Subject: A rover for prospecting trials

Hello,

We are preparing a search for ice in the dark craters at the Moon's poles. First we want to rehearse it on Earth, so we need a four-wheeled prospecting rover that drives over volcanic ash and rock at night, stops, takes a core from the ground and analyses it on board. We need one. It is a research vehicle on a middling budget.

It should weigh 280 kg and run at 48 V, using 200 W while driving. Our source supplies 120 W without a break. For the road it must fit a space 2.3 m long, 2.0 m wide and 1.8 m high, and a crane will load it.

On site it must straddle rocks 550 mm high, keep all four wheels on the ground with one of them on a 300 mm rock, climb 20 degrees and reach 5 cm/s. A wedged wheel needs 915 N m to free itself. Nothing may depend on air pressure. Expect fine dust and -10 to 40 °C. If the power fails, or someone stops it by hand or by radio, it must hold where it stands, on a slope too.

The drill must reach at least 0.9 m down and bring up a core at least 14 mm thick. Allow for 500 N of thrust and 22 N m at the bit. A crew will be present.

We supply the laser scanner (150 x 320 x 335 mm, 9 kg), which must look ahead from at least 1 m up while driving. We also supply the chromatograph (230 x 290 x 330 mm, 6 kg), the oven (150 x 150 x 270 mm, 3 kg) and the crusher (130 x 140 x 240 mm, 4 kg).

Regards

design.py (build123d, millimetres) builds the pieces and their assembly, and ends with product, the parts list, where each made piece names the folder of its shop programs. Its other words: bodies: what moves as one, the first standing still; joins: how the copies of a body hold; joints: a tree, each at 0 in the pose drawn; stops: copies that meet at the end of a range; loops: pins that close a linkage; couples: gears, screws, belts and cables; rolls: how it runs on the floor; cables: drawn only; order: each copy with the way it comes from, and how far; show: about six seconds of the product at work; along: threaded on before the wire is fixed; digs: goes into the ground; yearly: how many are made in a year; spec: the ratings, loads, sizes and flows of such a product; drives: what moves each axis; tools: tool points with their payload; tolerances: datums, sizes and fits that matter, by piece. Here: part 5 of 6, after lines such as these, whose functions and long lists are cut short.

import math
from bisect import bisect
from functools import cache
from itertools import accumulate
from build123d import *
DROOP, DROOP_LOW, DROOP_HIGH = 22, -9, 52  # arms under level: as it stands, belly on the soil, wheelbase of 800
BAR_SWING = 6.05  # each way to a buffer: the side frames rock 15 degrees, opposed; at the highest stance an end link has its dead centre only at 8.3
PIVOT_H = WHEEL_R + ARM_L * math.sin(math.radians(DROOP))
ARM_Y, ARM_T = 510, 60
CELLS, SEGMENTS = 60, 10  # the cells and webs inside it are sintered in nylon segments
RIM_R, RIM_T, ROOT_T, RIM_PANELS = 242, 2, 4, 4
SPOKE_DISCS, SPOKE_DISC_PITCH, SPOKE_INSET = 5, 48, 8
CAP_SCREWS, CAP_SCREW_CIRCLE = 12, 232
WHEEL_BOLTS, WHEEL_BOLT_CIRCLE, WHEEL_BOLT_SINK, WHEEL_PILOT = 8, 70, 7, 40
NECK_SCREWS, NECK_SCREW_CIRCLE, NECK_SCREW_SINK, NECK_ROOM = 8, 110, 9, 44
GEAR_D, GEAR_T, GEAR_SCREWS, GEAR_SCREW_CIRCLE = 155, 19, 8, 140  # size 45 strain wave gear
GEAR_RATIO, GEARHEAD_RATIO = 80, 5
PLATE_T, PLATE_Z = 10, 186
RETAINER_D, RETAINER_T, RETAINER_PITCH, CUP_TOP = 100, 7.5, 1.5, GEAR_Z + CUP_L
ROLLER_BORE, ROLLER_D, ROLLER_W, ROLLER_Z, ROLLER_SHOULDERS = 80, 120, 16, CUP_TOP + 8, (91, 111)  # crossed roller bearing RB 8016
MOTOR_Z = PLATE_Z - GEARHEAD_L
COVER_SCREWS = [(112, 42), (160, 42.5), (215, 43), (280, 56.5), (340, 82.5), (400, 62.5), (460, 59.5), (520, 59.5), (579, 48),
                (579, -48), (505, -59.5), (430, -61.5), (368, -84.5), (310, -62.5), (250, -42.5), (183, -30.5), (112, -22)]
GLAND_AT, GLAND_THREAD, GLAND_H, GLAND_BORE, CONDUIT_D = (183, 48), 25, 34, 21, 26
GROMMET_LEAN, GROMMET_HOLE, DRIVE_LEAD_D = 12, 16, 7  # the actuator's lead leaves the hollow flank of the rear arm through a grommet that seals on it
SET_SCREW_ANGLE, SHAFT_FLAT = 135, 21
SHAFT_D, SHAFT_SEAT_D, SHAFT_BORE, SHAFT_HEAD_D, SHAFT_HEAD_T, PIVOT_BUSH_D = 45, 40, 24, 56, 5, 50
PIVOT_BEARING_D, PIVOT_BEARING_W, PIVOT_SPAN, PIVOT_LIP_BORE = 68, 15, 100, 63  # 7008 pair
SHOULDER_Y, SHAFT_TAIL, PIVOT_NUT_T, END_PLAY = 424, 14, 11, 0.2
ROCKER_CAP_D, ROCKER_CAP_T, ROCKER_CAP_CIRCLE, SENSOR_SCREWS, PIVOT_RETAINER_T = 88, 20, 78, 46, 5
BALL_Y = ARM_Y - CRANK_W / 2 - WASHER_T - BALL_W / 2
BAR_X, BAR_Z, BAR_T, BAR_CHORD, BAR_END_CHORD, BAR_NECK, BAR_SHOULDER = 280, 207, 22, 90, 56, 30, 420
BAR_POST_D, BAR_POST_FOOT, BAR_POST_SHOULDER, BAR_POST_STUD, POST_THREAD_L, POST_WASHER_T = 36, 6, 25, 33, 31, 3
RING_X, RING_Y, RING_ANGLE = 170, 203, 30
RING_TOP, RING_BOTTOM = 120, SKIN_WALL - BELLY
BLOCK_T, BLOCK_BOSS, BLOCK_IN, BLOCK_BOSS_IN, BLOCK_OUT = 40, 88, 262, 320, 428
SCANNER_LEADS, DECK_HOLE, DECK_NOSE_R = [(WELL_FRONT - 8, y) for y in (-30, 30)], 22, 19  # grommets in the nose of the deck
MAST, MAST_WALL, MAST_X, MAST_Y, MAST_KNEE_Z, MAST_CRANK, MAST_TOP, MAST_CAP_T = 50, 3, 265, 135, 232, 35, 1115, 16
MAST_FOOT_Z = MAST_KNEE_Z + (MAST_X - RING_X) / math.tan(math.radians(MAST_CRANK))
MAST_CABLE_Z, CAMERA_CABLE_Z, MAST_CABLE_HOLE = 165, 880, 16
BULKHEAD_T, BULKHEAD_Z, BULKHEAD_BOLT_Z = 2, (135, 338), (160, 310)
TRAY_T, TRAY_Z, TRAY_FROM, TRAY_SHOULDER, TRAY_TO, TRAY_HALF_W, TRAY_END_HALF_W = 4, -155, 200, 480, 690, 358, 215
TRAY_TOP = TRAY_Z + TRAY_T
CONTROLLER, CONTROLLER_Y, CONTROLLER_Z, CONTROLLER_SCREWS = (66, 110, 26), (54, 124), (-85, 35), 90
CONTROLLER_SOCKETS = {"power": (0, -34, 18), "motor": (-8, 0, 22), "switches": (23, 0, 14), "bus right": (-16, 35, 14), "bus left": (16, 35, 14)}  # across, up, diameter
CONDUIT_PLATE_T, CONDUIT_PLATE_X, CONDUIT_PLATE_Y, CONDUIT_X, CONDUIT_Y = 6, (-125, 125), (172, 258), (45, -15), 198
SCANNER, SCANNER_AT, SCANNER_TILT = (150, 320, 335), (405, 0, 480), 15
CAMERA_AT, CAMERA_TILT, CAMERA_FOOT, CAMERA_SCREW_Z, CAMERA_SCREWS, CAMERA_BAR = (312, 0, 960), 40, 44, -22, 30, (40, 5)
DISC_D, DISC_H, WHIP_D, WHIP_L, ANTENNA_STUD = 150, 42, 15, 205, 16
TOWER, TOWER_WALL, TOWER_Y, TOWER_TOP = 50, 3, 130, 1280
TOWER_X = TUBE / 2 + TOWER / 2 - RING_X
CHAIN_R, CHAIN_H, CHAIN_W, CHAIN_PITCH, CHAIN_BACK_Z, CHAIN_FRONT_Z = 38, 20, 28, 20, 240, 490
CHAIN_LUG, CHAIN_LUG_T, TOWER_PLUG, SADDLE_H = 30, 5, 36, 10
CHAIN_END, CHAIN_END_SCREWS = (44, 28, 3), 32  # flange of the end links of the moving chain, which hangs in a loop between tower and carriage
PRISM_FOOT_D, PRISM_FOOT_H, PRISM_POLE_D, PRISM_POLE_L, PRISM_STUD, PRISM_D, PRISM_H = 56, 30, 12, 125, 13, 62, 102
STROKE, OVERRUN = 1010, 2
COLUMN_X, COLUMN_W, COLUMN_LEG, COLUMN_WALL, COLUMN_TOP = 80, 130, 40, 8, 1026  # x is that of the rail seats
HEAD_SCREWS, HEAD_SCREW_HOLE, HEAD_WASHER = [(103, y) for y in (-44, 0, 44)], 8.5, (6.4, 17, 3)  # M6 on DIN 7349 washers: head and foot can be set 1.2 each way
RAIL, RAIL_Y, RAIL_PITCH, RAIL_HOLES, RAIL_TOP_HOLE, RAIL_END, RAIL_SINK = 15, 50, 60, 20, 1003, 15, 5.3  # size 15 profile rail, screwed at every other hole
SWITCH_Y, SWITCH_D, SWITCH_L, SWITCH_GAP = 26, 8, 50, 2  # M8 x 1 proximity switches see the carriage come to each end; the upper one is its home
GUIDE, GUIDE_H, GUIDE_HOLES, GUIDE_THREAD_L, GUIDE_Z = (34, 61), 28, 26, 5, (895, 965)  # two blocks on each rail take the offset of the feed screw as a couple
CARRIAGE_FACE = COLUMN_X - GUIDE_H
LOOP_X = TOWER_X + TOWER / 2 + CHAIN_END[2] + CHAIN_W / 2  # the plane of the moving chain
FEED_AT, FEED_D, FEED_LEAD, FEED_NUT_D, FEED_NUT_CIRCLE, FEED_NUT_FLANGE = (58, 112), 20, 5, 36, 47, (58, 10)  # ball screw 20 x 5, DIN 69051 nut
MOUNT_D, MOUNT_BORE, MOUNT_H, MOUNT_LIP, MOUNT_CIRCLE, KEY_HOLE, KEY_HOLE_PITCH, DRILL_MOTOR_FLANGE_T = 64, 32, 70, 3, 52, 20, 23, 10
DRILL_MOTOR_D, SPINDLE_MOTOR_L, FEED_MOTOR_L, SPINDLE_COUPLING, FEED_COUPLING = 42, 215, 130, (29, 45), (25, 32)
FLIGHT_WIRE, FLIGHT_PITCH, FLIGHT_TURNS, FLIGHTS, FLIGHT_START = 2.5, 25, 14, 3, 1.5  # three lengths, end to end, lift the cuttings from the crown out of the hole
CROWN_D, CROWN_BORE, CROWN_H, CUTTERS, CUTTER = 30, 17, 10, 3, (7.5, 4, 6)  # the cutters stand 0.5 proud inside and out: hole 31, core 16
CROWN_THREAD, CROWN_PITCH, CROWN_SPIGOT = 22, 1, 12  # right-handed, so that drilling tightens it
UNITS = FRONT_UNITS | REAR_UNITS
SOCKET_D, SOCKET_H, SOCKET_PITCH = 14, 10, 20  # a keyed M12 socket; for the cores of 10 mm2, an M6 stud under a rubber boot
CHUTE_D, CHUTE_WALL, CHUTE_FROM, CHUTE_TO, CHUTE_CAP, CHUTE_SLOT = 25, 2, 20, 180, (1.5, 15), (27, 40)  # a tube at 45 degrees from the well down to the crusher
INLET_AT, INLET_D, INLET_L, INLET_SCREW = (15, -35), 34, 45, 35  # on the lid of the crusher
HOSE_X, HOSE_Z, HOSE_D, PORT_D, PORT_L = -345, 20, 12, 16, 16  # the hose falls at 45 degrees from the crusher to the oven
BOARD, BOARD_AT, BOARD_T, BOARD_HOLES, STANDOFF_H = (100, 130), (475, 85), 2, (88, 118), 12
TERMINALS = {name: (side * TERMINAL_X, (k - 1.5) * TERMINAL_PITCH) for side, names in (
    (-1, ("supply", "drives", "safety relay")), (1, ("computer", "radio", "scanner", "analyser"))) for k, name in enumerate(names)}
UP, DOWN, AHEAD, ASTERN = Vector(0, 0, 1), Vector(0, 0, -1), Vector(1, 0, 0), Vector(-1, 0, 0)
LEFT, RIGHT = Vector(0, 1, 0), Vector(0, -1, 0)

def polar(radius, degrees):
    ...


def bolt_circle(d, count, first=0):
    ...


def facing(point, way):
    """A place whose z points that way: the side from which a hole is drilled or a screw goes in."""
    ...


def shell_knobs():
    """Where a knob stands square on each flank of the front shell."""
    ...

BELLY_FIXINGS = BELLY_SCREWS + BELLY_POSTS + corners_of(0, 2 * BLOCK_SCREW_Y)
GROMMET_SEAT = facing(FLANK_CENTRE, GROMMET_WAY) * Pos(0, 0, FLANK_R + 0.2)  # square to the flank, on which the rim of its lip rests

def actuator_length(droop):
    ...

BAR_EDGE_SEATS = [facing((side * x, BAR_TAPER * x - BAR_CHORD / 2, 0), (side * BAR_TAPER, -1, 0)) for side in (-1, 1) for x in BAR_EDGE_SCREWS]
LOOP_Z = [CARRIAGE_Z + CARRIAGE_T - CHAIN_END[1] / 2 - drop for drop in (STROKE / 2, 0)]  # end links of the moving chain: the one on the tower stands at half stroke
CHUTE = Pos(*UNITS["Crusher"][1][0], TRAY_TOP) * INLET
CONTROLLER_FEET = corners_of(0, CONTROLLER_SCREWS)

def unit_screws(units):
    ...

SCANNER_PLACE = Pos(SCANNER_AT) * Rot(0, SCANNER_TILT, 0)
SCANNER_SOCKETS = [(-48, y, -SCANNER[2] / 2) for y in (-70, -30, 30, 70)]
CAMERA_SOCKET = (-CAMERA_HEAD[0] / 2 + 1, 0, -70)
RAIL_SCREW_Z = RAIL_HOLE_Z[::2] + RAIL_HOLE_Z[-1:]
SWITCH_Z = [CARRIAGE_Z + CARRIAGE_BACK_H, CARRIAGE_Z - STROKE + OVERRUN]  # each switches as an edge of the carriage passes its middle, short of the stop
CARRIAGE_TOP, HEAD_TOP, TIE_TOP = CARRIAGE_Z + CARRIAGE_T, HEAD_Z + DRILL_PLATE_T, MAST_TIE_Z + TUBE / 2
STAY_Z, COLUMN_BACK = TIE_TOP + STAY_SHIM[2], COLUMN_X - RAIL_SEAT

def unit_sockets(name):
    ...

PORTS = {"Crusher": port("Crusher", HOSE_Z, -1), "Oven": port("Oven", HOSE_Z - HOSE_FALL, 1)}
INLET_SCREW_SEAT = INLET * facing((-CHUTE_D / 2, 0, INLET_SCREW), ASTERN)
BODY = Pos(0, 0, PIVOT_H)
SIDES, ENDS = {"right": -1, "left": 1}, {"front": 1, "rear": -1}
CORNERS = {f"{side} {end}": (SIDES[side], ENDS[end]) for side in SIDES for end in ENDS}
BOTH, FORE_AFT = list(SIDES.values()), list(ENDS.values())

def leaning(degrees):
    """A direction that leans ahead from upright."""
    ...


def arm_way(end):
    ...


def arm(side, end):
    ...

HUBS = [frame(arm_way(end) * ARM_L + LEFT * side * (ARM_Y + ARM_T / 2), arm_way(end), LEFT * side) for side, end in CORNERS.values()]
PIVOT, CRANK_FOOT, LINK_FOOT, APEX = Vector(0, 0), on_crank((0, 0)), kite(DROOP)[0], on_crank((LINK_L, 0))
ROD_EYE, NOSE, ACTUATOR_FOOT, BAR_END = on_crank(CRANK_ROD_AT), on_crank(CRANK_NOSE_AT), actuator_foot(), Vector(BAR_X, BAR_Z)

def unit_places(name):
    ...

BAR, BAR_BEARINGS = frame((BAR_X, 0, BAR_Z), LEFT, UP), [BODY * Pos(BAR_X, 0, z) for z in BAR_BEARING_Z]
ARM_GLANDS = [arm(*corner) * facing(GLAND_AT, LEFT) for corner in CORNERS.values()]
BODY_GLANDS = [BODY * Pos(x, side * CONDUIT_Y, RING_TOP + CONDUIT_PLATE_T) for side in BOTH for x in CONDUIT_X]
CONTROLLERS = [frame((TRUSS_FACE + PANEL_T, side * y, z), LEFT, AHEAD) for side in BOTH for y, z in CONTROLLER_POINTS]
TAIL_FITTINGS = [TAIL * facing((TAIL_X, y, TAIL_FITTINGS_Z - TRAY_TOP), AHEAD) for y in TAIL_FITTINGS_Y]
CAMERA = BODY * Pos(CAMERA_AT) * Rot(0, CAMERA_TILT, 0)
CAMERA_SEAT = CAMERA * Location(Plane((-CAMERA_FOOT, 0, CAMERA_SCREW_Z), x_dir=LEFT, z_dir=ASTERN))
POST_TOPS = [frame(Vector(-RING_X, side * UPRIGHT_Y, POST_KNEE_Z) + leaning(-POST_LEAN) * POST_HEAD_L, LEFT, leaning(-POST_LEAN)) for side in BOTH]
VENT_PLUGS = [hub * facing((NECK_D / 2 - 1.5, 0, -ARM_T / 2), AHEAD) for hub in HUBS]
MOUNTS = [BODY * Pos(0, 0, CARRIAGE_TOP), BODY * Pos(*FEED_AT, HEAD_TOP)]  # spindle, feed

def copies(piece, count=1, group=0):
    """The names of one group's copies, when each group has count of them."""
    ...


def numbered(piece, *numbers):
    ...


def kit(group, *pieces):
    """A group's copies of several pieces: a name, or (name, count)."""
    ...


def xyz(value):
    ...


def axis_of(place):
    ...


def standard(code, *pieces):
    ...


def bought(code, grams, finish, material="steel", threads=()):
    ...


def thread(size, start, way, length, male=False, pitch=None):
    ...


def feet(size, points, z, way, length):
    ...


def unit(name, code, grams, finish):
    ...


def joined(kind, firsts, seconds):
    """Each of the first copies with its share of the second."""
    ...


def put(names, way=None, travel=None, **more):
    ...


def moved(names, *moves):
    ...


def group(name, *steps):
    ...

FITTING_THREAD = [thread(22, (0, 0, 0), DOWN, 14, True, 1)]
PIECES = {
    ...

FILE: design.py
    **unit("Crusher", "core crusher 24 V 40 W with metering screw", 4000, "aluminium"),
    **unit("Oven", "sample oven 24 V 100 W, insulated, with thermostat and thermal fuse", 3000, "stainless steel"),
    "Servo controller": bought("servo controller 48 V 20 A, 40 A peak, with 48 V brake output, limit inputs, CAN and 24 V logic supply", 250, "blue paint", "aluminium", feet(4, CONTROLLER_FEET, 0, UP, 8)),
    "Stop button": bought("emergency stop button 22 mm with two contacts, 24 V 3 A", 45, "red plastic", "PA6", FITTING_THREAD),
    "Main switch": bought("keyed main switch 22 mm, off, on and sprung reset, key free only at off, 48 V 16 A", 45, "black plastic", "PA6", FITTING_THREAD),
    "Charge socket": bought("charge socket 22 mm with a nylon body and cap, 48 V 10 A, keyed", 25, "black plastic", "PA6", FITTING_THREAD),
    **standard("BEARING 6004", "Bar bearing inner ring", "Bar bearing outer ring"),
    **standard("BEARING 6002", "Drill bearing inner ring", "Drill bearing outer ring"),
    **standard("ORING 152x2", "O-ring"), **standard("ORING 117x2", "Cover O-ring"), **standard("ORING 89x2", "Neck O-ring"), **standard("MAGNET 15x5", "Shell magnet"), **standard("STANDOFF M3x12", "Standoff"),
    **standard("ISO4762 M3x8", "Board screw"), **standard("ISO4762 M4x16", "Rail screw", "Stop screw", "Retainer screw"), **standard("ISO4762 M4x20", "Guide screw"),
    **standard("ISO4762 M4x30", "Rocker cap screw"), **standard("ISO4762 M5x12", "Gearhead screw", "Shaft end screw with thread lock", "Bulkhead bolt"),
    **standard("ISO4762 M5x16", "Motor screw", "Mast bolt", "Presser screw"), **standard("ISO4762 M5x90", "Mount screw"), **standard("ISO4762 M6x20", "Bar hub screw", "Feed nut screw"),
    **standard("ISO4762 M6x25", "Head screw", "Stay bolt"), **standard("ISO4762 M6x35", "Core bolt"), **standard("ISO4762 M8x16", "Prism screw with thread lock"),
    **standard("ISO4762 M8x65", "Foot screw"), **standard("ISO4762 M8x70", "Neck screw"), **standard("ISO4762 M8x120", "Gear screw"),
    **standard("ISO4762 M10x25", "Cup screw", "Eye bolt"), **standard("ISO4762 M10x30", "Wheel bolt", "Post screw"), **standard("ISO4762 M12x40", "Bar end screw"),
    **standard("ISO4762 M12x90", "Nose bolt"), **standard("ISO7380 M4x10", "Sensor screw", "Chain screw", "Chain end screw", "Controller screw"),
    **standard("ISO7380 M5x12", "Scanner screw", "Camera screw", "Unit screw"), **standard("ISO7380 M5x16", "Tail bolt"), **standard("ISO7380 M6x16", "Hub cap screw"),
    **standard("ISO10642 M6x16", "Belly screw"), **standard("ISO4026 M5x6", "Chute screw"), **standard("ISO4026 M10x16", "Shaft set screw"), **standard("ISO4035 M8x1", "Switch nut"),
    **{piece: {"bought": code, "finish": "stainless steel", "material": "stainless steel"}
       for piece, code in (("Cover screw with thread lock", "ISO7380 M4x12"), ("Bar edge screw", "ISO7380 M5x10"))},
    **standard("ISO7040 M5", "Bulkhead nut", "Mast nut", "Tail nut"), **standard("ISO7040 M6", "Stay nut", "Core nut"), **standard("ISO7040 M16", "Post nut"),
    **standard("ISO7040 M12", "Pin nut", "Nose nut"), **standard("ISO4762 M12x65", "Pin bolt"), **standard("ISO4762 M12x80", "Arm pin bolt"), **standard("ISO4035 M12", "Jam nut"), **standard("ISO7089 M12", "Ball washer"),
}
PIECES["Pivot shaft"]["threads"] = [thread(SHAFT_SEAT_D, (0, 0, -PIVOT_SPAN), DOWN, SHAFT_TAIL, True, 1.5)]
PIECES["Output shaft"]["threads"] = [thread(ROLLER_BORE, (0, 0, ROLLER_Z), DOWN, ROLLER_Z - CUP_TOP, True, RETAINER_PITCH)]
PIECES["Bearing retainer"]["threads"] = [thread(ROLLER_BORE, (0, 0, ROLLER_Z), DOWN, RETAINER_T, pitch=RETAINER_PITCH)]
PIECES["Crown"]["threads"] = [thread(CROWN_THREAD, (0, 0, 0), UP, CROWN_SPIGOT, True, CROWN_PITCH)]
PIECES["Core tube"]["threads"] = [thread(CROWN_THREAD, (0, 0, 0), UP, CROWN_SPIGOT + 2, pitch=CROWN_PITCH)]
PIECES["Crusher"]["threads"] += [thread(5, INLET_SCREW_SEAT.position, axis_of(INLET_SCREW_SEAT), (INLET_D - CHUTE_D) / 2)]
PIECES["Prism pole"]["threads"] = [thread(8, (0, 0, 0), DOWN, PRISM_STUD, True), thread(8, (0, 0, PRISM_POLE_L), UP, PRISM_STUD, True)]
PIECES["Prism foot"]["threads"] = [thread(8, (0, 0, 0), UP, PRISM_FOOT_H)]


def hinge(name, on, moves, at, axis, **more):
    return {"name": name, "type": "hinge", "on": on, "moves": moves, "at": xyz(at), "axis": xyz(axis), **more}


BODIES, JOINTS, JOINS, LOOPS, COUPLES, DRIVES, STOPS, ORDER = {"chassis": ["Pivot block-1"]}, [], [], [], [], [], [], []

# ---------------------------------------------------------------- chassis: TIG welded in a jig
MASTS = ["Right mast-1", "Left mast-1"]
JOINS += joined("weld", copies("Cross tube", 4), copies("Corner tube", 8)) + joined("weld", copies("Pivot block", 2) * 4, copies("Corner tube", 8))
JOINS += joined("weld", numbered("Cross tube", 1, 2), copies("Upright", 6)) + joined("weld", numbered("Cross tube", 3, 4), copies("Upright", 6))
JOINS += joined("weld", numbered("Cross tube", 2, 4), copies("Diagonal", 2) * 2) + joined("weld", numbered("Cross tube", 1, 3), copies("Controller plate", 2) * 2)
JOINS += joined("weld", ["Drill pad-1"], numbered("Cross tube", 1, 2)) + joined("weld", numbered("Upright", 1, 3, 4, 6) * 2, copies("Tray rail", 4) + copies("Tray strut", 4))
JOINS += joined("weld", ["Front tray-1", "Rear tray-1"] * 2, copies("Tray rail", 4) + copies("Tray strut", 4)) + joined("weld", ["Gusset-1"], ["Upright-2", "Deck-1"])
JOINS += joined("weld", copies("Tray rail", 4), copies("Belly post", 4)) + joined("weld", copies("Mast leg", 2), copies("Buffer post", 2))
JOINS += joined("weld", ["Deck-1"], ["Cross tube-3", *copies("Mast leg", 2)]) + joined("weld", copies("Conduit plate", 2), numbered("Corner tube", 5, 7, 6, 8))
JOINS += joined("weld", copies("Mast knee", 2) * 2, copies("Mast leg", 2) + MASTS) + joined("weld", MASTS, copies("Mast cap", 2))
JOINS += joined("weld", ["Mast tie-1", "Camera bar-1"], MASTS * 2) + joined("weld", ["Cross tube-4"], copies("Rear post", 2))
JOINS += joined("weld", copies("Rear post", 2), copies("Post head", 2)) + joined("weld", ["Bridge-1"], copies("Post head", 2))
JOINS += joined("weld", ["Tower-1"], ["Drill pad-1", "Cross tube-4", *copies("Tower tie", 2)]) + joined("weld", ["Left mast-1"], copies("Tower tie", 2))
ORDER += [put("Drill pad-1"), put(numbered("Cross tube", 1, 2), UP, 60), put(numbered("Corner tube", 1, 2, 3, 4), UP, 60), put(copies("Pivot block", 2), UP, 60),
          put(copies("Upright", 6), UP, 60), put(copies("Diagonal", 2), UP, 60), put(numbered("Cross tube", 3, 4), UP, 60), put(numbered("Corner tube", 5, 6, 7, 8), UP, 60),
          put(copies("Controller plate", 2), AHEAD, 60), put("Deck-1", UP, 60), put("Gusset-1", AHEAD, 150), put(copies("Conduit plate", 2), UP, 60),
          put(numbered("Tray rail", 1, 2), AHEAD, 60), put(numbered("Tray rail", 3, 4), ASTERN, 60), put("Front tray-1", AHEAD, 450), put("Rear tray-1", ASTERN, 450),
          put(numbered("Tray strut", 1, 2), AHEAD, 350), put(numbered("Tray strut", 3, 4), ASTERN, 350), put(copies("Mast leg", 2), UP, 60), put(copies("Mast knee", 2), UP, 60),
          put(MASTS, UP, 60), put(copies("Mast cap", 2), UP, 60), put(["Mast tie-1", "Camera bar-1"], AHEAD, 80), put(copies("Rear post", 2), UP, 60),
          put(copies("Post head", 2), UP, 60), put("Bridge-1", UP, 80), put("Tower-1", UP, 760), put(copies("Tower tie", 2), LEFT, 60), put(copies("Belly post", 4), DOWN, 30),
          put(copies("Buffer post", 2), AHEAD, 30)]

# ---------------------------------------------------------------- wheels, hub drives and arms
for k, (corner, (side, end)) in enumerate(CORNERS.items()):
    out, hub, the_arm = LEFT * side, HUBS[k], f"{corner.capitalize()} arm-1"
    one = lambda piece: copies(piece, 1, k)
    segments, discs, panels = copies("Cell segment", SEGMENTS, k), copies("Spoke disc", SPOKE_DISCS, k), copies("Rim", RIM_PANELS, k)
    cover_screws, panel_ways = copies("Cover screw with thread lock", len(COVER_SCREWS), k), [axis_of(hub * facing((0, 0, 0), way)) for way in bolt_circle(2, RIM_PANELS, 180 / RIM_PANELS)]
    BODIES[f"{corner} arm"] = [the_arm, *cover_screws, *kit(
        k, "Arm cover", "Arm gasket", "Arm gland", "Vent plug", "Motor plug", "Plug clip", "Hub housing", "Neck O-ring", ("Neck screw", NECK_SCREWS), ("Presser screw", GEAR_SCREWS),
        "Motor stator", "Motor brake", "Motor encoder", ("Motor screw", 4), "Gearhead case", "Gearhead plate",
        ("Gearhead screw", 4), "Circular spline", "Bearing carrier", "O-ring", "Cover O-ring", "Wheel bearing outer ring", "Seal cover", "Shaft seal", ("Bonded seal", GEAR_SCREWS),
        ("Gear screw", GEAR_SCREWS))]
    BODIES[f"{corner} wheel"] = [*segments, *discs, *panels, *kit(
        k, "Tread", "Shear hoop", "Hoop liner", "Rim liner", "Wheel barrel", "Dust ring", "Barrel flange", "Hub cap", ("Hub cap screw", CAP_SCREWS), ("Wheel bolt", WHEEL_BOLTS), "Output shaft", "Bearing retainer",
        "Wheel bearing inner ring", "Flexspline", ("Cup screw", WHEEL_BOLTS))]
    BODIES[f"{corner} wave generator"] = kit(k, "Wave generator", "Gearhead output", "Shaft end washer", "Shaft end screw with thread lock")
    BODIES[f"{corner} rotor"] = kit(k, "Motor rotor", "Gearhead sun")
    JOINTS += [hinge(f"{corner} {part}", f"{corner} arm", f"{corner} {part}", hub * Pos(0, 0, z), LEFT)
               for part, z in (("wheel", ROLLER_Z + ROLLER_W / 2), ("wave generator", PLATE_Z), ("rotor", MOTOR_Z))]
    COUPLES += [{"follows": f"{corner} wave generator", "drive": f"{corner} wheel", "ratio": -GEAR_RATIO, "between": kit(k, "Wave generator", "Flexspline"), "unit": True},
                {"follows": f"{corner} rotor", "drive": f"{corner} wave generator", "ratio": GEARHEAD_RATIO, "between": kit(k, "Gearhead sun", "Gearhead output"), "unit": True}]
    DRIVES += [{"joint": f"{corner} wheel", "by": kit(k, "Motor stator", "Motor rotor"), "rated": 300, "peak": 1050, "speed": 10, "brake": True}]  # 1 and 3.5 N m, 400:1, three quarters efficient
    JOINS += joined("weld", one("Wheel barrel"), discs + one("Dust ring") + one("Barrel flange")) + joined("weld", panels, discs * RIM_PANELS) + joined("weld", panels, panels[1:] + panels[:1])
    JOINS += joined("glue", panels, one("Rim liner")) + joined("glue", one("Rim liner") + one("Hoop liner"), segments * 2) + joined("glue", segments, segments[1:] + segments[:1])
    JOINS += joined("glue", one("Shear hoop"), one("Hoop liner") + one("Tread")) + joined("press", one("Seal cover"), one("Shaft seal"))
    JOINS += joined("glue", [the_arm], one("Plug clip")) + joined("clamp", one("Plug clip"), one("Motor plug"))
    ORDER += [
        group(f"{corner} gearmotor", put(kit(k, "Gearhead case", "Gearhead sun", "Gearhead output")), put(one("Gearhead plate"), out, 60), put(copies("Gearhead screw", 4, k), out, 50),
              put(kit(k, "Motor stator", "Motor rotor", "Motor brake", "Motor encoder"), -out, 50), put(copies("Motor screw", 4, k), -out, 160),
              put(one("Wave generator"), out, 40), put(one("Shaft end washer"), out, 20), put(one("Shaft end screw with thread lock"), out, 30)),
        group(f"{corner} seal cover", put(one("Seal cover")), put(one("Shaft seal"), out, 20), put(one("Cover O-ring"), -out, 20)),
        group(f"{corner} output", put(one("Bearing carrier")), put(one("O-ring"), -out, 20), put(kit(k, "Wheel bearing inner ring", "Wheel bearing outer ring"), out, 40),
              put(f"@{corner} seal cover", out, 30), put(copies("Presser screw", GEAR_SCREWS, k), out, 30), put(one("Output shaft"), out, 60), put(one("Bearing retainer"), -out, 60),
              put(one("Flexspline"), -out, 60), put(copies("Cup screw", WHEEL_BOLTS, k), -out, 100)),
        group(f"{corner} hub", put(one("Hub housing")), put(one("Neck O-ring"), -out, 20), put(f"@{corner} gearmotor", out, 280), put(one("Circular spline"), out, 50),
              put(f"@{corner} output", out, 50), put(copies("Bonded seal", GEAR_SCREWS, k), out, 30), put(copies("Gear screw", GEAR_SCREWS, k), out, 150)),
        # The motor's lead is fed plug first down the cable way as the hub goes on, and is coupled in the open pocket
        group(f"{corner} arm", put(the_arm), put(one("Arm gland"), axis_of(ARM_GLANDS[k]), 40), put(one("Vent plug"), axis_of(VENT_PLUGS[k]), 20), put(one("Plug clip"), out, 70),
              put(f"@{corner} hub", out, 50), put(copies("Neck screw", NECK_SCREWS, k), -out, 90), put(one("Motor plug"), out, 60), put(one("Arm gasket"), out, 20),
              put(one("Arm cover"), out, 20), put(cover_screws, out, 20)),
        group(f"{corner} hoop", put(one("Shear hoop")), put(one("Hoop liner"), in_place="wound")),
        group(f"{corner} wheel", put(one("Wheel barrel")), put(one("Barrel flange"), out, 30), *[put(disc, -out, 220) for disc in discs[::-1]],
              *[put(panel, way, 40) for panel, way in zip(panels, panel_ways)], put(one("Dust ring"), -out, 30), put(one("Rim liner"), in_place="wound"),
              put(segments[::2], out, 230), put(segments[1::2], out, 230), put(f"@{corner} hoop", out, 230),
              put(one("Tread"), in_place="wound"), put(one("Hub cap"), out, 30), put(copies("Hub cap screw", CAP_SCREWS, k), out, 60))]

# ---------------------------------------------------------------- side frames and differencing bar
BODIES["bar"] = [*kit(0, "Differencing bar", "Bar hub", ("Bar hub screw", 4), ("Bar edge screw", 4), ("Bar bearing outer ring", 2), ("Bar end screw", 2)),
                 *numbered("Rod end ball", 2, 4), *numbered("Ball washer", 2, 4)]
JOINTS += [hinge("differencing bar", "chassis", "bar", BAR_BEARINGS[1], UP, range=[-BAR_SWING, BAR_SWING])]
STOPS += [{"joint": "differencing bar", "at": side * BAR_SWING, "between": ["Differencing bar-1", buffer]} for side, buffer in zip(BOTH, copies("Buffer", 2))]
JOINS += joined("press", ["Bar hub-1"], copies("Bar bearing outer ring", 2))
ORDER += [put(copies("Buffer", 2), AHEAD, 30),
          group("bar", put("Bar hub-1"), put(kit(0, "Bar bearing inner ring", "Bar bearing outer ring"), DOWN, 30), put("Bar post-1", DOWN, 90), put("Post sleeve-1", UP, 80),
                put(kit(1, "Bar bearing inner ring", "Bar bearing outer ring"), UP, 30), put("Post washer-1", UP, 20), put("Post screw-1", UP, 30), put("Differencing bar-1", UP, 40),
                put(copies("Bar hub screw", 4), DOWN, 120), *[put(screw, axis_of(BAR * seat), 20) for screw, seat in zip(copies("Bar edge screw", 4), BAR_EDGE_SEATS)]),
          moved("@bar", UP * (BAR_POST_STUD + 2), AHEAD * 120), put("Post nut-1", DOWN, 50)]
STROKE_IN, STROKE_OUT = (actuator_length(droop) - actuator_length(DROOP) for droop in (DROOP_LOW, DROOP_HIGH))

for k, (name, side) in enumerate(SIDES.items()):
    out, rear_arm, front_arm = LEFT * side, f"{name.capitalize()} rear arm-1", f"{name.capitalize()} front arm-1"
    one = lambda piece: copies(piece, 1, k)
    at = lambda pin, y=ARM_Y: BODY * Pos(pin.X, side * y, pin.Y)
    way = lambda vector: Vector(vector.X, 0, vector.Y).normalized()
    arm_bushes, link_bushes, bolts, nuts = (copies(piece, 4, k) for piece in ("Arm bush", "Link bush", "Pin bolt", "Pin nut"))
    fork_bushes, cheeks, sleeves = copies("Fork bush", 2, k), copies("Crank cheek", 2, k), copies("Pin sleeve", 6, k)
    inner_rings, outer_rings, balls, rod_ends, washers, jam_nuts = (copies(piece, 2, k) for piece in (
        "Pivot bearing inner ring", "Pivot bearing outer ring", "Rod end ball", "Rod end", "Ball washer", "Jam nut"))
    BODIES[f"{name} rear arm"] += arm_bushes + inner_rings + kit(k, "Arm grommet", "Pivot shaft", "Shaft set screw", "Pivot sleeve", "Inner spacer", "Pivot nut", "Magnet holder", "Sensor magnet")
    BODIES[f"{name} front arm"] += fork_bushes + [sleeves[5], nuts[3]] + one("Arm pin bolt")
    BODIES[f"{name} crank"] = [*cheeks, *sleeves[:4], *bolts[:3], *nuts[:2], balls[0], washers[0], *kit(k, "Lifting eye", "Nose bolt", "Nose nut")]
    BODIES[f"{name} link"] = one("Front link") + link_bushes
    BODIES[f"{name} actuator"] = one("Actuator case") + [sleeves[4], bolts[3], nuts[2]]
    BODIES[f"{name} actuator rod"] = one("Actuator rod")
    BODIES[f"{name} end link"] = one("Link rod") + rod_ends + jam_nuts
    JOINTS += [hinge(f"{name} rocker", "chassis", f"{name} rear arm", at(PIVOT, SHOULDER_Y - PIVOT_SPAN / 2), LEFT),
               hinge(f"{name} spread", f"{name} rear arm", f"{name} front arm", at(PIVOT), LEFT, range=[2 * (DROOP_LOW - DROOP), 2 * (DROOP_HIGH - DROOP)]),
               hinge(f"{name} crank", f"{name} rear arm", f"{name} crank", at(CRANK_FOOT), LEFT),
               hinge(f"{name} link", f"{name} front arm", f"{name} link", at(LINK_FOOT), LEFT),
               hinge(f"{name} actuator foot", f"{name} rear arm", f"{name} actuator", at(ACTUATOR_FOOT), LEFT),
               {"name": f"{name} actuator", "type": "slide", "on": f"{name} actuator", "moves": f"{name} actuator rod", "at": xyz(at((ROD_EYE + ACTUATOR_FOOT) / 2)),
                "axis": xyz(way(ROD_EYE - ACTUATOR_FOOT)), "range": [STROKE_IN, STROKE_OUT]},
               {"name": f"{name} end link", "type": "ball", "on": f"{name} crank", "moves": f"{name} end link", "at": xyz(at(NOSE, BALL_Y)), "axis": xyz(LEFT)}]
    LOOPS += [{"between": [f"{name} link", f"{name} crank"], "at": xyz(at(APEX)), "axis": xyz(LEFT)},
              {"between": [f"{name} actuator rod", f"{name} crank"], "at": xyz(at(ROD_EYE)), "axis": xyz(LEFT)},
              {"between": [f"{name} end link", "bar"], "type": "ball", "at": xyz(at(BAR_END, BALL_Y)), "axis": xyz(LEFT)}]
    STOPS += [{"joint": f"{name} actuator", "at": limit, "between": kit(k, "Actuator rod", "Actuator case")} for limit in (STROKE_IN, STROKE_OUT)]
    DRIVES += [{"joint": f"{name} actuator", "by": kit(k, "Actuator case", "Actuator rod"), "rated": 6800, "peak": 9000, "speed": 6, "brake": True}]
    JOINS += joined("press", [rear_arm], arm_bushes + one("Arm grommet")) + joined("press", [front_arm], fork_bushes) + joined("press", one("Front link"), link_bushes)
    JOINS += joined("glue", one("Magnet holder"), kit(k, "Pivot shaft", "Sensor magnet"))
    along_link = way(BAR_END - NOSE)
    ORDER += [
        group(f"{name} fork", put(f"@{name} front arm"), moved(fork_bushes[0], out * 17, arm_way(1) * -90), moved(fork_bushes[1], out * -17, arm_way(1) * -90)),
        group(f"{name} link", put(one("Front link")), put(link_bushes[::2], -out, 20), put(link_bushes[1::2], out, 20), put([sleeves[1], sleeves[5]], out, 40)),
        group(f"{name} frame", put(f"@{name} rear arm"), put(arm_bushes[::2], -out, 20), put(arm_bushes[1::2], out, 20), put(one("Arm grommet"), axis_of(arm(side, -1) * GROMMET_SEAT), 20),
              put(f"@{name} fork", AHEAD, 150), put(one("Pivot shaft"), out, 260),
              put(one("Shaft set screw"), axis_of(arm(side, -1) * facing((0, 0, 0), polar(1, SET_SCREW_ANGLE))), 25), put(one("Pivot sleeve"), -out, 180),
              put(f"@{name} link", way(APEX - LINK_FOOT), 80), put(one("Arm pin bolt"), out, 90), put(nuts[3], -out, 30), put([sleeves[0], sleeves[4]], out, 40),
              put(kit(k, "Actuator case", "Actuator rod"), way(ROD_EYE - ACTUATOR_FOOT), 60), put(bolts[3], out, 80), put(nuts[2], -out, 30),
              put(cheeks[0], -out, 30), put(bolts[0], -out, 80), put(sleeves[2:4], out, 40), put(cheeks[1], out, 30), put(one("Lifting eye"), out, 30), put(bolts[1:3], out, 80),
              put(nuts[:2], -out, 30)),
        put([inner_rings[1], outer_rings[1]], out, 120), put(one("Outer spacer"), out, 110), put(one("Inner spacer"), out, 110), put([inner_rings[0], outer_rings[0]], out, 40),
        put(one("Pivot retainer"), out, 20), put(copies("Retainer screw", 4, k), out, 30), put(f"@{name} frame", out, 200), put(one("Pivot nut"), -out, 40),
        put(one("Magnet holder"), -out, 20), put(one("Sensor magnet"), -out, 20), put(one("Rocker cap"), -out, 40), put(copies("Rocker cap screw", 4, k), -out, 50),
        put(one("Rocker sensor"), -out, 30), put(copies("Sensor screw", 2, k), -out, 30),
        group(f"{name} end link", put(one("Link rod")), put(jam_nuts[0], -along_link, 40), put(jam_nuts[1], along_link, 40), put([rod_ends[0], balls[0]], -along_link, 40),
              put([rod_ends[1], balls[1]], along_link, 40)),
        put(f"@{name} end link", UP, 150), put(washers, UP, 60), put(one("Nose bolt"), -out, 100), put(one("Nose nut"), out, 40), put(one("Bar end screw"), out, 60)]

# ---------------------------------------------------------------- drill
# The barrel stays on the spindle: with the body raised and propped, the drill run down and the main switch off, the crown is unscrewed, and catcher and core slide out below.
# A hand puts the core into the sample chute, with the shells on; from there it goes by itself through crusher and oven to the chromatograph
BODIES["carriage"] = ["Carriage-1", "Feed nut-1", "Motor mount-1", "Spindle motor-1", *kit(1, "Chain end", ("Chain end screw", 2)), *kit(
    0, ("Guide block", 4), ("Guide screw", 16), ("Feed nut screw", 4), ("Mount screw", 4), ("Drill bearing outer ring", 2))]
BODIES["spindle"] = kit(0, "Spindle", "Core tube", ("Flight", FLIGHTS), "Crown", ("Cutter", CUTTERS), "Core catcher", "Core bolt", "Core nut", "Journal nut", "Spindle coupling",
                        "Spindle motor shaft", ("Drill bearing inner ring", 2))
BODIES["feed screw"] = ["Feed screw-1", "Feed motor shaft-1", "Feed coupling-1", *kit(1, "Journal nut", ("Drill bearing inner ring", 2))]
JOINTS += [{"name": "drill feed", "type": "slide", "on": "chassis", "moves": "carriage", "at": xyz(BODY * Pos(CARRIAGE_FACE, 0, sum(GUIDE_Z) / 2)), "axis": xyz(DOWN), "range": [-OVERRUN, STROKE]},
           hinge("feed screw", "chassis", "feed screw", MOUNTS[1], UP), hinge("drill spindle", "carriage", "spindle", MOUNTS[0], DOWN)]
STOPS += [{"joint": "drill feed", "at": limit, "between": [block, sleeve]} for limit, block, sleeve in zip((-OVERRUN, STROKE), numbered("Guide block", 2, 1), copies("Stop sleeve", 2))]
COUPLES += [{"follows": "feed screw", "drive": "drill feed", "ratio": 360 / FEED_LEAD, "between": ["Feed screw-1", "Feed nut-1"], "unit": True}]
DRIVES += [{"joint": "drill feed", "by": ["Feed motor-1", "Feed motor shaft-1"], "rated": 500, "peak": 1000, "speed": 10, "brake": True},  # limited by its controller
           {"joint": "drill spindle", "by": ["Spindle motor-1", "Spindle motor shaft-1"], "rated": 15, "peak": 22, "speed": 720}]
JOINS += joined("weld", ["Drill column-1"], [*copies("Column cap", 2), "Drill stay-1"]) + joined("press", ["Drill foot-1"], ["Guide bush-1", "Wave spring-1"])
JOINS += joined("glue", ["Drill foot-1"], ["Flight brush-1"])
JOINS += joined("solder", ["Core tube-1"], copies("Flight", FLIGHTS)) + joined("solder", ["Crown-1"], copies("Cutter", CUTTERS))  # silver brazed by torch
JOINS += joined("clamp", ["Spindle coupling-1", "Feed coupling-1"], ["Spindle-1", "Spindle motor shaft-1", "Feed screw-1", "Feed motor shaft-1"])
JOINS += joined("press", ["Carriage-1"], copies("Drill bearing outer ring", 2))
JOINS += joined("press", ["Spindle-1", "Feed screw-1"], copies("Drill bearing inner ring", 4))
drill_bearing = lambda k: kit(k, "Drill bearing inner ring", "Drill bearing outer ring")
drill_motor = lambda k, axis: [put(copies("Journal nut", 1, k), UP, 40), put(copies("Motor mount", 1, k), UP, 60), put(f"{axis} coupling-1", UP, 70),
                               put([f"{axis} motor-1", f"{axis} motor shaft-1"], UP, 50), put(copies("Mount screw", 4, k), UP, 320)]
ORDER += [
    group("core barrel", put("Core tube-1"), put("Flight-2", DOWN, 730), put("Flight-1", DOWN, 380), put("Flight-3", UP, 420)),
    group("crown", put("Crown-1"), put(copies("Cutter", CUTTERS), DOWN, 20)),
    group("drill head", put("Carriage-1"), put(drill_bearing(0), DOWN, 20), put(drill_bearing(1), UP, 60), put("Spindle-1", DOWN, 110), *drill_motor(0, "Spindle")),
    group("drill foot", put("Drill foot-1"), put("Guide bush-1", UP, 40), put("Flight brush-1", DOWN, 60), put("Wave spring-1", UP, 30), put(drill_bearing(2), UP, 30)),
    group("drill", put("Drill column-1"), put("Column cap-1", UP, 30), put("Column cap-2", DOWN, 30), put("Drill stay-1", AHEAD, 50),
          *[put(kit(k, "Guide rail", ("Guide block", 2)), ASTERN, 40) for k in range(2)],
          put(copies("Rail screw", 2 * len(RAIL_SCREW_Z)), ASTERN, 40, aside=dict.fromkeys(numbered("Guide block", 1, 3), xyz(DOWN * 75))), put(copies("Stop sleeve", 4), ASTERN, 40),
          put(copies("Stop screw", 4), ASTERN, 40), put(copies("Limit switch", 2), AHEAD, 70), put(copies("Switch nut", 2), AHEAD, 40),
          put("@drill head", ASTERN, 100), put(copies("Guide screw", 16), ASTERN, 120), put("@drill foot", DOWN, 30), put(copies("Head washer", len(HEAD_SCREWS), 1), DOWN, 50),
          put(copies("Head screw", len(HEAD_SCREWS), 1), DOWN, 70), put(["Feed screw-1", "Feed nut-1"], UP, 1200),
          put(copies("Feed nut screw", 4), UP, 160), put("Feed head-1", UP, 60), put(copies("Head washer", len(HEAD_SCREWS)), UP, 20),
          put(copies("Head screw", len(HEAD_SCREWS)), UP, 40), put(drill_bearing(3), UP, 50), *drill_motor(1, "Feed"),
          put("@core barrel", DOWN, 1100), put("Core bolt-1", LEFT, 50), put("Core nut-1", RIGHT, 30), put("Core catcher-1", DOWN, 60), put("@crown", DOWN, 30))]

# ---------------------------------------------------------------- electrics, mast equipment, skins and wheels go on last
# The chain over the tower is a fixed way; from its end a second, moving chain hangs in a loop to the carriage, which is drawn as a cable between its end links
JOINS += joined("press", ["Front tray-1"], copies("Standoff", 4)) + joined("glue", ["Tower-1"], ["Tower cap-1"])
JOINS += joined("press", ["Mast leg-1", "Right mast-1", "Mast leg-2", "Left mast-1"], copies("Mast grommet", 4)) + joined("press", ["Deck-1"], copies("Deck grommet", 2))
JOINS += joined("press", copies("Post head", 2), copies("Post plug", 2)) + joined("crimp", ["Tower-1"], copies("Chain nut", 4))
JOINS += joined("press", ["Sample chute-1"], ["Chute cap-1"]) + joined("glue", ["Front shell-1"], copies("Shell knob", 2))
JOINS += joined("glue", numbered("Upright", 1, 3, 6), copies("Cable ring", 3)) + joined("glue", copies("Rim flange", 4, 1), copies("Shell pin", 4))
JOINS += joined("glue", ["Front shell-1", "Rear shell-1", "Underbody-1", "Underbody-1"], copies("Rim flange", 8)) + joined("glue", copies("Rim flange", 8), copies("Shell magnet", 16))
JOINS += joined("magnet", copies("Shell magnet", 8), copies("Shell magnet", 8, 1))
ORDER += [
    put(copies("Standoff", 4), DOWN, 20), put(copies("Servo controller", 8), AHEAD, 120), put(copies("Controller screw", 16), ASTERN, 120), put(copies("Body gland", 4), UP, 40),
    put(copies("Deck grommet", 2), UP, 20), put(copies("Post plug", 2), axis_of(POST_TOPS[0]), 30), put("Cable ring-1", RIGHT, 20), put(numbered("Cable ring", 2, 3), LEFT, 20),
    moved(["Converter-1", "Drive fuse box-1", *copies("Contactor", 2), "Precharge module-1", "Safety relay-1"], UP * 15, AHEAD * 450),
    put(["Power board-1", "Computer-1"], UP, 200), put(copies("Board screw", 4), UP, 30),
    put(copies("Battery", 2), AHEAD, 500), put(["Generator simulator-1", "Fuse box-1", "Inertial unit-1", "Radio-1"], UP, 100),
    put(["Crusher-1", "Oven-1", "Chromatograph-1"], UP, 300),
    put(copies("Unit screw", len(unit_screws(UNITS))), DOWN, 30),
    group("tail panel", put("Tail panel-1"), put(["Stop button-1", "Main switch-1", "Charge socket-1"], ASTERN, 60), put(copies("Fitting nut", 3), AHEAD, 60)),
    put("@tail panel", ASTERN, 60), put(copies("Tail bolt", 2), UP, 40), put(copies("Tail nut", 2), DOWN, 30),
    put("Tower cap-1", UP, 60), put("Chain nut-1", ASTERN, 20), put(numbered("Chain nut", 2, 3, 4), AHEAD, 20), put("Cable chain-1", in_place="wound"), put("Chain screw-1", ASTERN, 30),
    put("Chain screw-2", AHEAD, 30), put(copies("Mast grommet", 4), ASTERN, 20), put("Bulkhead-1", ASTERN, 150), put(copies("Bulkhead bolt", 4), AHEAD, 60), put(copies("Bulkhead nut", 4), ASTERN, 20),
    moved("@drill", UP * 15, ASTERN * 45, UP * 1600), put(copies("Foot screw", 2), UP, 1600), put(copies("Foot screw", 2, 1), UP, 800),
    put(copies("Stay shim", 2), AHEAD, 40), put(copies("Stay bolt", 2), DOWN, 60), put(copies("Stay washer", 2), UP, 30), put(copies("Stay nut", 2), UP, 30),
    put(copies("Eye sleeve", 2), DOWN, 40), put(copies("Eye bolt", 2), DOWN, 60), put(copies("Mast eye", 2), UP, 30),
    *[step for k, way in enumerate((AHEAD, ASTERN)) for step in (put(copies("Chain end", 1, k), way, 30), put(copies("Chain end screw", 2, k), way, 40))],
    put("Sample chute-1", axis_of(CHUTE), 170), put("Chute screw-1", axis_of(INLET_SCREW_SEAT), 20), put("Chute cap-1", axis_of(CHUTE), 30),
    put("Prism foot-1", UP, 30), put("Prism screw with thread lock-1", DOWN, 60), put("Prism pole-1", UP, 30), put(["Prism holder-1", "Prism glass-1"], UP, 30),
    put(["Camera head-1", "Camera base-1"], -axis_of(CAMERA_SEAT), 120), put(copies("Camera screw", 2), axis_of(CAMERA_SEAT), 30), put(["Disc antenna-1", "Whip antenna-1"], UP, 30),
    *[step for k, side in enumerate(BOTH) for step in (put(kit(k, "Upper bracket", "Lower bracket"), LEFT * side, 30), put(copies("Mast bolt", 4, k), RIGHT * side, 80),
                                                       put(copies("Mast nut", 4, k), LEFT * side, 30))],
    put(["Scanner-1", "Scanner window-1"], AHEAD, 200), *[put(copies("Scanner screw", 4, k), LEFT * side, 30) for k, side in enumerate(BOTH)]]
for name, first, count, inward, pins, way_off in (("Underbody", 4, 4, UP, copies("Shell pin", 4), [DOWN * 280]), ("Front shell", 0, 2, DOWN, [], [UP * 5, AHEAD * 750]),
                                                  ("Rear shell", 2, 2, DOWN, [], [UP * 5, ASTERN * 900])):
    flanges, magnets = copies("Rim flange", 8)[first:first + count], copies("Shell magnet", 16)[2 * first:2 * (first + count)]
    ORDER += [group(name.lower(), put(f"{name}-1"), put(flanges, inward, 30), put(magnets + pins, inward, 20)), moved(f"@{name.lower()}", *way_off)]
ORDER += [put(knob, axis_of(seat), 20) for knob, seat in zip(copies("Shell knob", 2), shell_knobs())]
ORDER += [put(copies("Belly collar", len(BELLY_FIXINGS)), DOWN, 20), put("Skid plate-1", DOWN, 20), put(copies("Belly screw", len(BELLY_FIXINGS)), DOWN, 30)]
ORDER += [step for k, (corner, (side, _)) in enumerate(CORNERS.items())
          for step in (put(f"@{corner} wheel", LEFT * side, 280), put(copies("Wheel bolt", WHEEL_BOLTS, k), LEFT * side, 50))]

# ---------------------------------------------------------------- cables but for the four conduits
# Leads gather ahead of the controllers, and pass the truss outside its uprights in two layers. A lane is the x at which a lead turns astern, its y and its z
LOW_LANE, HIGH_LANE = 65, 78
LANES = {"low switch": (240, 197.5, LOW_LANE), "high switch": (245, 202, LOW_LANE), "front wheel": (268, 213, LOW_LANE), "rear wheel": (282, 227, LOW_LANE),
         "actuator": (293, 238, LOW_LANE), "spindle": (302, 246, LOW_LANE), "rocker": (310, 254, LOW_LANE),
         "antenna": (256, 199, HIGH_LANE), "mast": (264, 206, HIGH_LANE), "analyser data": (272, 220, HIGH_LANE), "analyser": (279, 226, HIGH_LANE), "reset": (286, 232, HIGH_LANE),
         "switched": (293, 238, HIGH_LANE), "unswitched": (300, 244, HIGH_LANE), "stop": (307, 250, HIGH_LANE), "charge": (314, 256, HIGH_LANE)}
BUS_X, DROP_X, RISER_X, RISER_Y = 248, 262, 122, 140  # loops between the controllers, drops to the lower ones, leads to the masts, leads from the lower controllers
CORE_D, WHEEL_LEAD_D = 8, 12
CHAIN_CREST = TOWER_TOP + SADDLE_H + CHAIN_R
SPINDLE_SOCKET, FEED_SOCKET = Vector(0, 0, CARRIAGE_TOP + MOUNT_H + SPINDLE_MOTOR_L + SOCKET_H), Vector(*FEED_AT, HEAD_TOP + MOUNT_H + FEED_MOTOR_L + SOCKET_H)
HOOP_Y, HOOP_Z, HOOP_BOW = 365, {1: 420, -1: 505}, {1: 50, -1: -42}  # the front conduit passes outside the end link, the rear one inside the actuator
RED, YELLOW, GREY = "red rubber", "yellow rubber", "grey rubber"


def laid(corners, radius, body="chassis", place=BODY):
    """Points and directions along straight runs with rounded corners."""
    points = [(place * Pos(corner)).position for corner in corners]
    ways = [(b - a).normalized() for a, b in zip(points, points[1:])]
    marks = [(points[0], ways[0])]
    for corner, before, after in zip(points[1:], ways, ways[1:]):
        run = radius * math.tan(math.radians(before.get_angle(after) / 2))
        marks += [(corner - before * run, before), (corner + after * run, after)]
    marks += [(points[-1], ways[-1])]
    return [[body, xyz(point), xyz(way)] for k, (point, way) in enumerate(marks) if not k or (point - marks[k - 1][0]).length > 3]


def cable(d, *corners, finish="black rubber", then=()):
    return {"d": d, "finish": finish, "through": laid(corners, 3.4 * d) + list(then)}


def plug(name, k=0, copy=0):
    (*_, height), places, *_ = UNITS[name]
    return Vector(places[copy]) + Vector(unit_sockets(name)[k]) + UP * (TRAY_TOP + height + SOCKET_H)


def up_from(socket, level):
    return [socket, Vector(socket.X, socket.Y, level)]


def down_to(socket, level):
    return up_from(socket, level)[::-1]


def terminal(name, level, reach=24):
    x, y = TERMINALS[name]
    mouth = Vector(BOARD_AT[0] + x + math.copysign(5, x), BOARD_AT[1] + y, TRAY_Z + STANDOFF_H + BOARD_T + 4)
    return [mouth, *up_from(mouth + AHEAD * math.copysign(reach, x), level)]


def arched(d, start, end, level, finish="black rubber"):
    """From one upright socket to another."""
    return cable(d, *up_from(start, level), *down_to(end, level), finish=finish)


def from_controller(k, socket, reach):
    across, up, _ = CONTROLLER_SOCKETS[socket]
    start = (BODY.inverse() * CONTROLLERS[k] * Pos(across, up, CONTROLLER[2] + SOCKET_H)).position
    return [start, Vector(reach, start.Y, start.Z)]


def past_truss(side, lane, x):
    """Outward over the tray strut, and astern through the cable rings to x."""
    turn, y, z = LANES[lane]
    return [Vector(turn, side * y, z), Vector(x, side * y, z)]


def drive_supply(k, socket):
    start, turn = from_controller(k, "power", DROP_X)
    level = start.Z if start.Z > 0 else -40
    drop = [] if start.Z > 0 else [(DROP_X, start.Y + 16, level)]
    return cable(DRIVE_LEAD_D, *up_from(plug("Drive fuse box", socket), level), *drop, turn, start, finish=RED)


def motor_lead(k, side, lane, x):
    channel = past_truss(side, lane, x)
    start, turn = from_controller(k, "motor", channel[0].X)
    return [start, turn, *([(turn.X, side * RISER_Y, channel[0].Z)] if start.Z < 0 else []), *channel]


def up_the_mast(side, shift, top):
    x, y = RISER_X + side * shift, side * MAST_Y + shift
    return [(x, y, HIGH_LANE), (x, y, MAST_CABLE_Z), (RING_X, y, MAST_CABLE_Z), (RING_X, y, MAST_KNEE_Z), (MAST_X, y, MAST_FOOT_Z), (MAST_X, y, top)]


def to_tail(lane, fitting, shift=0):
    end = (BODY.inverse() * TAIL_FITTINGS[fitting] * Pos(0, 0, -42)).position + LEFT * shift
    return [*past_truss(1, lane, -560 - (LANES[lane][1] - 220)), end + AHEAD * 50, end]


def to_analyser(lane, socket, level):
    turn, last = past_truss(1, lane, socket.X)
    return [turn, *up_from(last, level), *down_to(socket, level)]


def from_switch(z, lane, *way_down):
    """From the tail of a limit switch to the controller of the feed; both leads share a plug."""
    tail, (turn, last) = Vector(CARRIAGE_FACE + SWITCH_GAP + SWITCH_L, SWITCH_Y, z), past_truss(1, lane, way_down[-1][0])
    end, drop = from_controller(4, "switches", turn.X)
    return cable(4, tail, (RISER_X + 4, SWITCH_Y, z), *way_down, last, turn, (turn.X, drop.Y + 12, LOW_LANE - 12), drop, end, finish=GREY)


def to_scanner(k):
    socket, way = (SCANNER_PLACE * Pos(SCANNER_SOCKETS[k]) * Pos(0, 0, -2 * SOCKET_H)).position, leaning(SCANNER_TILT)
    return [*[(*SCANNER_LEADS[k - 1], z) for z in (68, BAR_Z + 35)], socket - way * 24, socket]


def hoop(k, shift=0):
    """Through the conduit of corner k, from the top of the gland on the body to that on the arm."""
    corner, (side, end) = list(CORNERS.items())[k]
    start, gland, axis = (BODY_GLANDS[k] * Pos(0, 0, GLAND_H)).position, (ARM_GLANDS[k] * Pos(0, 0, GLAND_H)).position, axis_of(ARM_GLANDS[k])
    bow = gland + axis * 150 + LEFT * side * HOOP_BOW[end]
    crest = Vector((start.X + bow.X) / 2, side * HOOP_Y, PIVOT_H + HOOP_Z[end])
    across = Vector(bow.X - start.X, bow.Y - start.Y).normalized()
    marks = [("chassis", start, UP), ("chassis", crest, across), (f"{corner} arm", bow, (DOWN - axis).normalized()), (f"{corner} arm", gland, -axis)]
    return [[body, xyz(point + AHEAD * shift), xyz(way)] for body, point, way in marks]


def to_arm(k, d, controller, lane, shift, inside, then=()):
    corner, (side, end) = list(CORNERS.items())[k]
    x, u, v = CONDUIT_X[k % 2] + shift, GLAND_AT[0] + end * shift, GLAND_AT[1]
    in_arm = laid([(u, v), (u, inside[0][1]), *inside], 3.4 * d, f"{corner} arm", arm(side, end))
    return cable(d, *motor_lead(controller, side, lane, x + 70), *up_from(Vector(x, side * CONDUIT_Y, LOW_LANE), RING_TOP), then=hoop(k, shift) + in_arm + list(then))


def chain_loop():
    """Between the end links of the moving chain, which both face down. Its bend goes down with the carriage, at half its speed; it is drawn where it hangs with the drill raised"""
    fixed, moving = ((LOOP_X, y, z - CHAIN_END[1] / 2) for y, z in zip((TOWER_Y, 0), LOOP_Z))
    low = fixed[2] - TOWER_Y / 2
    return laid([fixed, (LOOP_X, TOWER_Y, low), (LOOP_X, 0, low), (LOOP_X, 0, fixed[2])], TOWER_Y / 2) + [["carriage", xyz(BODY * Pos(moving)), xyz(UP)]]


# A lead holds both poles and ends in a keyed plug, but the 48 V mains are single cores of 10 mm2, with ring lugs. Grommets are slit, and the contacts of a lead that
# passes a gland are clicked into their plug after threading. Each lead is tied at every grommet and ring; plugs and ties aren't drawn
# Supply and signals
#   48 V: two batteries, each with its own fuse of 40 A and its own pair of cores -> fuse box
#   Charging, fuse of 10 A: charge socket -> charger in the generator simulator (120 W) -> fuse box
#   48 V motor bus, fuse of 50 A, 44 A peak (4 x 9 + 2 x 4; the drill's 8 + 2 are barred while the wheels turn): fuse box -> contactor 1 -> contactor 2 -> drive fuse box -> a lead of 2 x 1.5 mm2, fused 15 A, to each controller
#   Precharge: when contactor 1 has closed, the module charges the controllers through 47 ohm, and only then lets contactor 2 close
#   48 V, fuse of 10 A: fuse box -> main switch -> converter -> 24 V, 13 A -> power board, with a fuse each for computer, radio, scanner, analyser, drives and safety relay
#   CAN and 24 V for the logic of the drives run in a chain of their own from the computer through the controllers to the board, so a stop loses no position
#   Wheel motors (at peak 25 A in the phases, 9 A from the bus), with 48 V brake and encoder: controllers 4, 3, 8 and 7, a hybrid cable of 4 x 2.5 mm2 each, coupled in the arm
#   Actuators (4 A peak), with 48 V brake, position sensor and end switches: controllers 2 and 6, through the rear conduits
#   Drill spindle (8 A peak) with encoder: controller 1, through both cable chains. Drill feed (2 A) with 48 V brake, encoder and both limit switches: controller 5
#   Stop, 24 V, two channels: stop button and radio stop hold the safety relay, and that both contactors; when either opens, the motor bus falls and every spring brake closes.
#     The relay pulls in again only from the reset of the main switch, and only if the mirror contacts show both contactors open
#   Rocker sensors, inertial unit and camera take supply and data from the computer; the chromatograph feeds and controls oven and crusher
BUS_LINKS = [(3, "left", 1, "right"), (1, "left", 5, "right"), (5, "left", 7, "right"), (7, "left", 6, "left"), (6, "right", 4, "left"), (4, "right", 0, "left"), (0, "right", 2, "left")]
CABLES = [
    *[arched(CORE_D, plug("Battery", pole, copy), plug("Fuse box", 2 * pole + copy), 92 + 10 * (1 - pole) + 20 * copy, finish) for copy in range(2) for pole, finish in enumerate((RED, "black rubber"))],
    arched(CORE_D, plug("Fuse box", 4), plug("Contactor", 2), 28, RED), arched(CORE_D, plug("Contactor", 0), plug("Contactor", 2, 1), -30, RED),
    arched(CORE_D, plug("Contactor", 0, 1), plug("Drive fuse box", 9), -20, RED), arched(CORE_D, plug("Fuse box", 6), plug("Drive fuse box", 8), 48),
    *[drive_supply(k, socket) for k, socket in enumerate((5, 2, 6, 4, 7, 1, 3, 0))],
    *[arched(4, plug("Precharge module", socket), plug("Contactor", stud, 1), level, finish) for socket, stud, level, finish in ((0, 0, -54, RED), (3, 2, -54, RED), (1, 1, -48, YELLOW))],
    arched(6, plug("Generator simulator", 0), plug("Fuse box", 7), 105, RED),
    cable(6, *up_from(plug("Generator simulator", 1), 104), (420, 150, 104), *to_tail("charge", 2), finish=RED),
    cable(6, *up_from(plug("Fuse box", 5), HIGH_LANE), (420, 170, HIGH_LANE), (LANES["unswitched"][0], 170, HIGH_LANE), *to_tail("unswitched", 1, -6.2), finish=RED),
    cable(6, *up_from(plug("Converter", 0), 86), (LANES["switched"][0], 140, 86), *to_tail("switched", 1), finish=RED),
    cable(8, *terminal("supply", -8, 30), *down_to(plug("Converter", 1), -8)),
    cable(5, *terminal("safety relay", -28), *down_to(plug("Safety relay", 5), -28)),
    cable(5, *up_from(plug("Safety relay", 3), 70), *to_tail("stop", 0), finish=YELLOW), cable(5, *up_from(plug("Safety relay", 1), HIGH_LANE), *to_tail("reset", 1, 6.2), finish=YELLOW),
    arched(5, plug("Safety relay", 4), plug("Radio", 0), 58, YELLOW),
    arched(4, plug("Safety relay", 0), plug("Contactor", 1), -14, YELLOW), arched(4, plug("Safety relay", 2), plug("Precharge module", 2), -30, YELLOW),
    cable(5, *terminal("drives", 16), (BUS_X + 30, -RISER_Y, 16), *from_controller(2, "bus right", BUS_X)[::-1]),
    *[cable(5, *from_controller(a, f"bus {out}", BUS_X), *from_controller(b, f"bus {into}", BUS_X)[::-1], finish=GREY) for a, out, b, into in BUS_LINKS],
    cable(5, *up_from(plug("Computer", 0), 70), *from_controller(3, "bus right", DROP_X)[::-1], finish=GREY),
    cable(5, *terminal("computer", 35), *down_to(plug("Computer", 8), 35)),
    cable(5, *terminal("radio", -60), *down_to(plug("Radio", 3), -60)),
    cable(5, *terminal("scanner", 68), *to_scanner(2)),
    cable(6, *terminal("analyser", 88), (LANES["analyser"][0], 150, 88), *to_analyser("analyser", plug("Chromatograph", 4), 212)),
    arched(6, plug("Chromatograph", 0), plug("Oven", 0), 215), arched(6, plug("Chromatograph", 2), plug("Crusher"), 222),
    arched(5, plug("Computer", 3), plug("Inertial unit", 0), 30, GREY), arched(5, plug("Computer", 6), plug("Radio", 2), 36, GREY),
    cable(5, *up_from(plug("Computer", 5), 68), *to_scanner(1), finish=GREY),
    cable(5, *up_from(plug("Computer", 7), 96), (LANES["analyser data"][0], 150, 96), *to_analyser("analyser data", plug("Chromatograph", 3), 220), finish=GREY),
    *[cable(4, *up_from(plug("Computer", socket), LOW_LANE - 1), (LANES["rocker"][0], side * 170, LOW_LANE - 1), *past_truss(side, "rocker", 0), (0, side * LANES["rocker"][1], 0),
            (0, side * (BLOCK_BOSS_IN - ROCKER_CAP_T - 16), 0), finish=GREY) for side, socket in zip(BOTH, (1, 2))],
    *[cable(5, *up_from(socket, 112), (LANES["antenna"][0] + 130, side * 110, 112), (LANES["antenna"][0], side * 110, HIGH_LANE + 8), *past_truss(side, "antenna", RISER_X + 3),
            *up_the_mast(side, side * 3, MAST_TOP - ANTENNA_STUD)) for side, socket in zip(BOTH, (plug("Inertial unit", 1), plug("Radio", 1)))],
    cable(5, *up_from(plug("Computer", 4), HIGH_LANE), (LANES["mast"][0], -RISER_Y, HIGH_LANE), *past_truss(-1, "mast", RISER_X - 3), *up_the_mast(-1, 3, CAMERA_CABLE_Z),
          (205, 3 - MAST_Y, CAMERA_CABLE_Z), (205, 3 - MAST_Y, CAMERA_AT[2] - 6),
          *[(BODY.inverse() * CAMERA * Pos(CAMERA_SOCKET) * Pos(-reach, 0, 0)).position for reach in (SOCKET_H + 30, SOCKET_H)]),
    cable(5, *from_controller(4, "motor", 274), (274, 60, HIGH_LANE), *past_truss(1, "mast", RISER_X - 3), *up_the_mast(1, -3, CAMERA_CABLE_Z), (100, MAST_Y - 3, CAMERA_CABLE_Z),
          (100, MAST_Y - 3, FEED_SOCKET.Z + 22), *down_to(FEED_SOCKET, FEED_SOCKET.Z + 22)),
    from_switch(SWITCH_Z[1], "low switch", (RISER_X + 20, SWITCH_Y, LOW_LANE)),
    from_switch(SWITCH_Z[0], "high switch", (RISER_X + 4, SWITCH_Y + 8, SWITCH_Z[0] - 40), *[(COLUMN_BACK + COLUMN_WALL + 4, RAIL_Y - 5, z) for z in (SWITCH_Z[0] - 100, 150)],
                (RISER_X + 14, RAIL_Y - 5, LOW_LANE)),
    cable(DRIVE_LEAD_D, *from_controller(0, "motor", 252), (252, -62, -18), (LANES["spindle"][0], 100, 40), *past_truss(1, "spindle", TOWER_X - CHAIN_R - 50),
          *up_from(Vector(TOWER_X - CHAIN_R - 50, TOWER_Y, LOW_LANE), (RING_TOP + BULKHEAD_Z[0]) / 2),
          *up_from(Vector(TOWER_X - CHAIN_R, TOWER_Y, (RING_TOP + BULKHEAD_Z[0]) / 2), CHAIN_BACK_Z),
          then=laid([(TOWER_X + way * CHAIN_R, TOWER_Y, z) for way, z in ((-1, TOWER_TOP - 50), (-1, CHAIN_CREST), (1, CHAIN_CREST), (1, CHAIN_FRONT_Z))], CHAIN_R) + chain_loop()
          + laid([(LOOP_X, 0, CARRIAGE_TOP), (LOOP_X, 0, CARRIAGE_TOP + 30), (-48, 0, CARRIAGE_TOP + 115), (-48, 0, SPINDLE_SOCKET.Z + 28), *down_to(SPINDLE_SOCKET, SPINDLE_SOCKET.Z + 28)],
                 23, "carriage")),
    {"d": CHAIN_H, "finish": "black plastic", "through": chain_loop()},
    # The sample: a hose for the powder from crusher to oven, and a line for the gas from oven to chromatograph
    {"d": HOSE_D, "finish": "clear", "through": [["chassis", xyz(unit_places(name)[0] * at), xyz(axis_of(PORTS["Crusher"]))] for name, at in PORTS.items()]},
    arched(3, plug("Oven", 1), plug("Chromatograph", 1), 205, "stainless steel")]
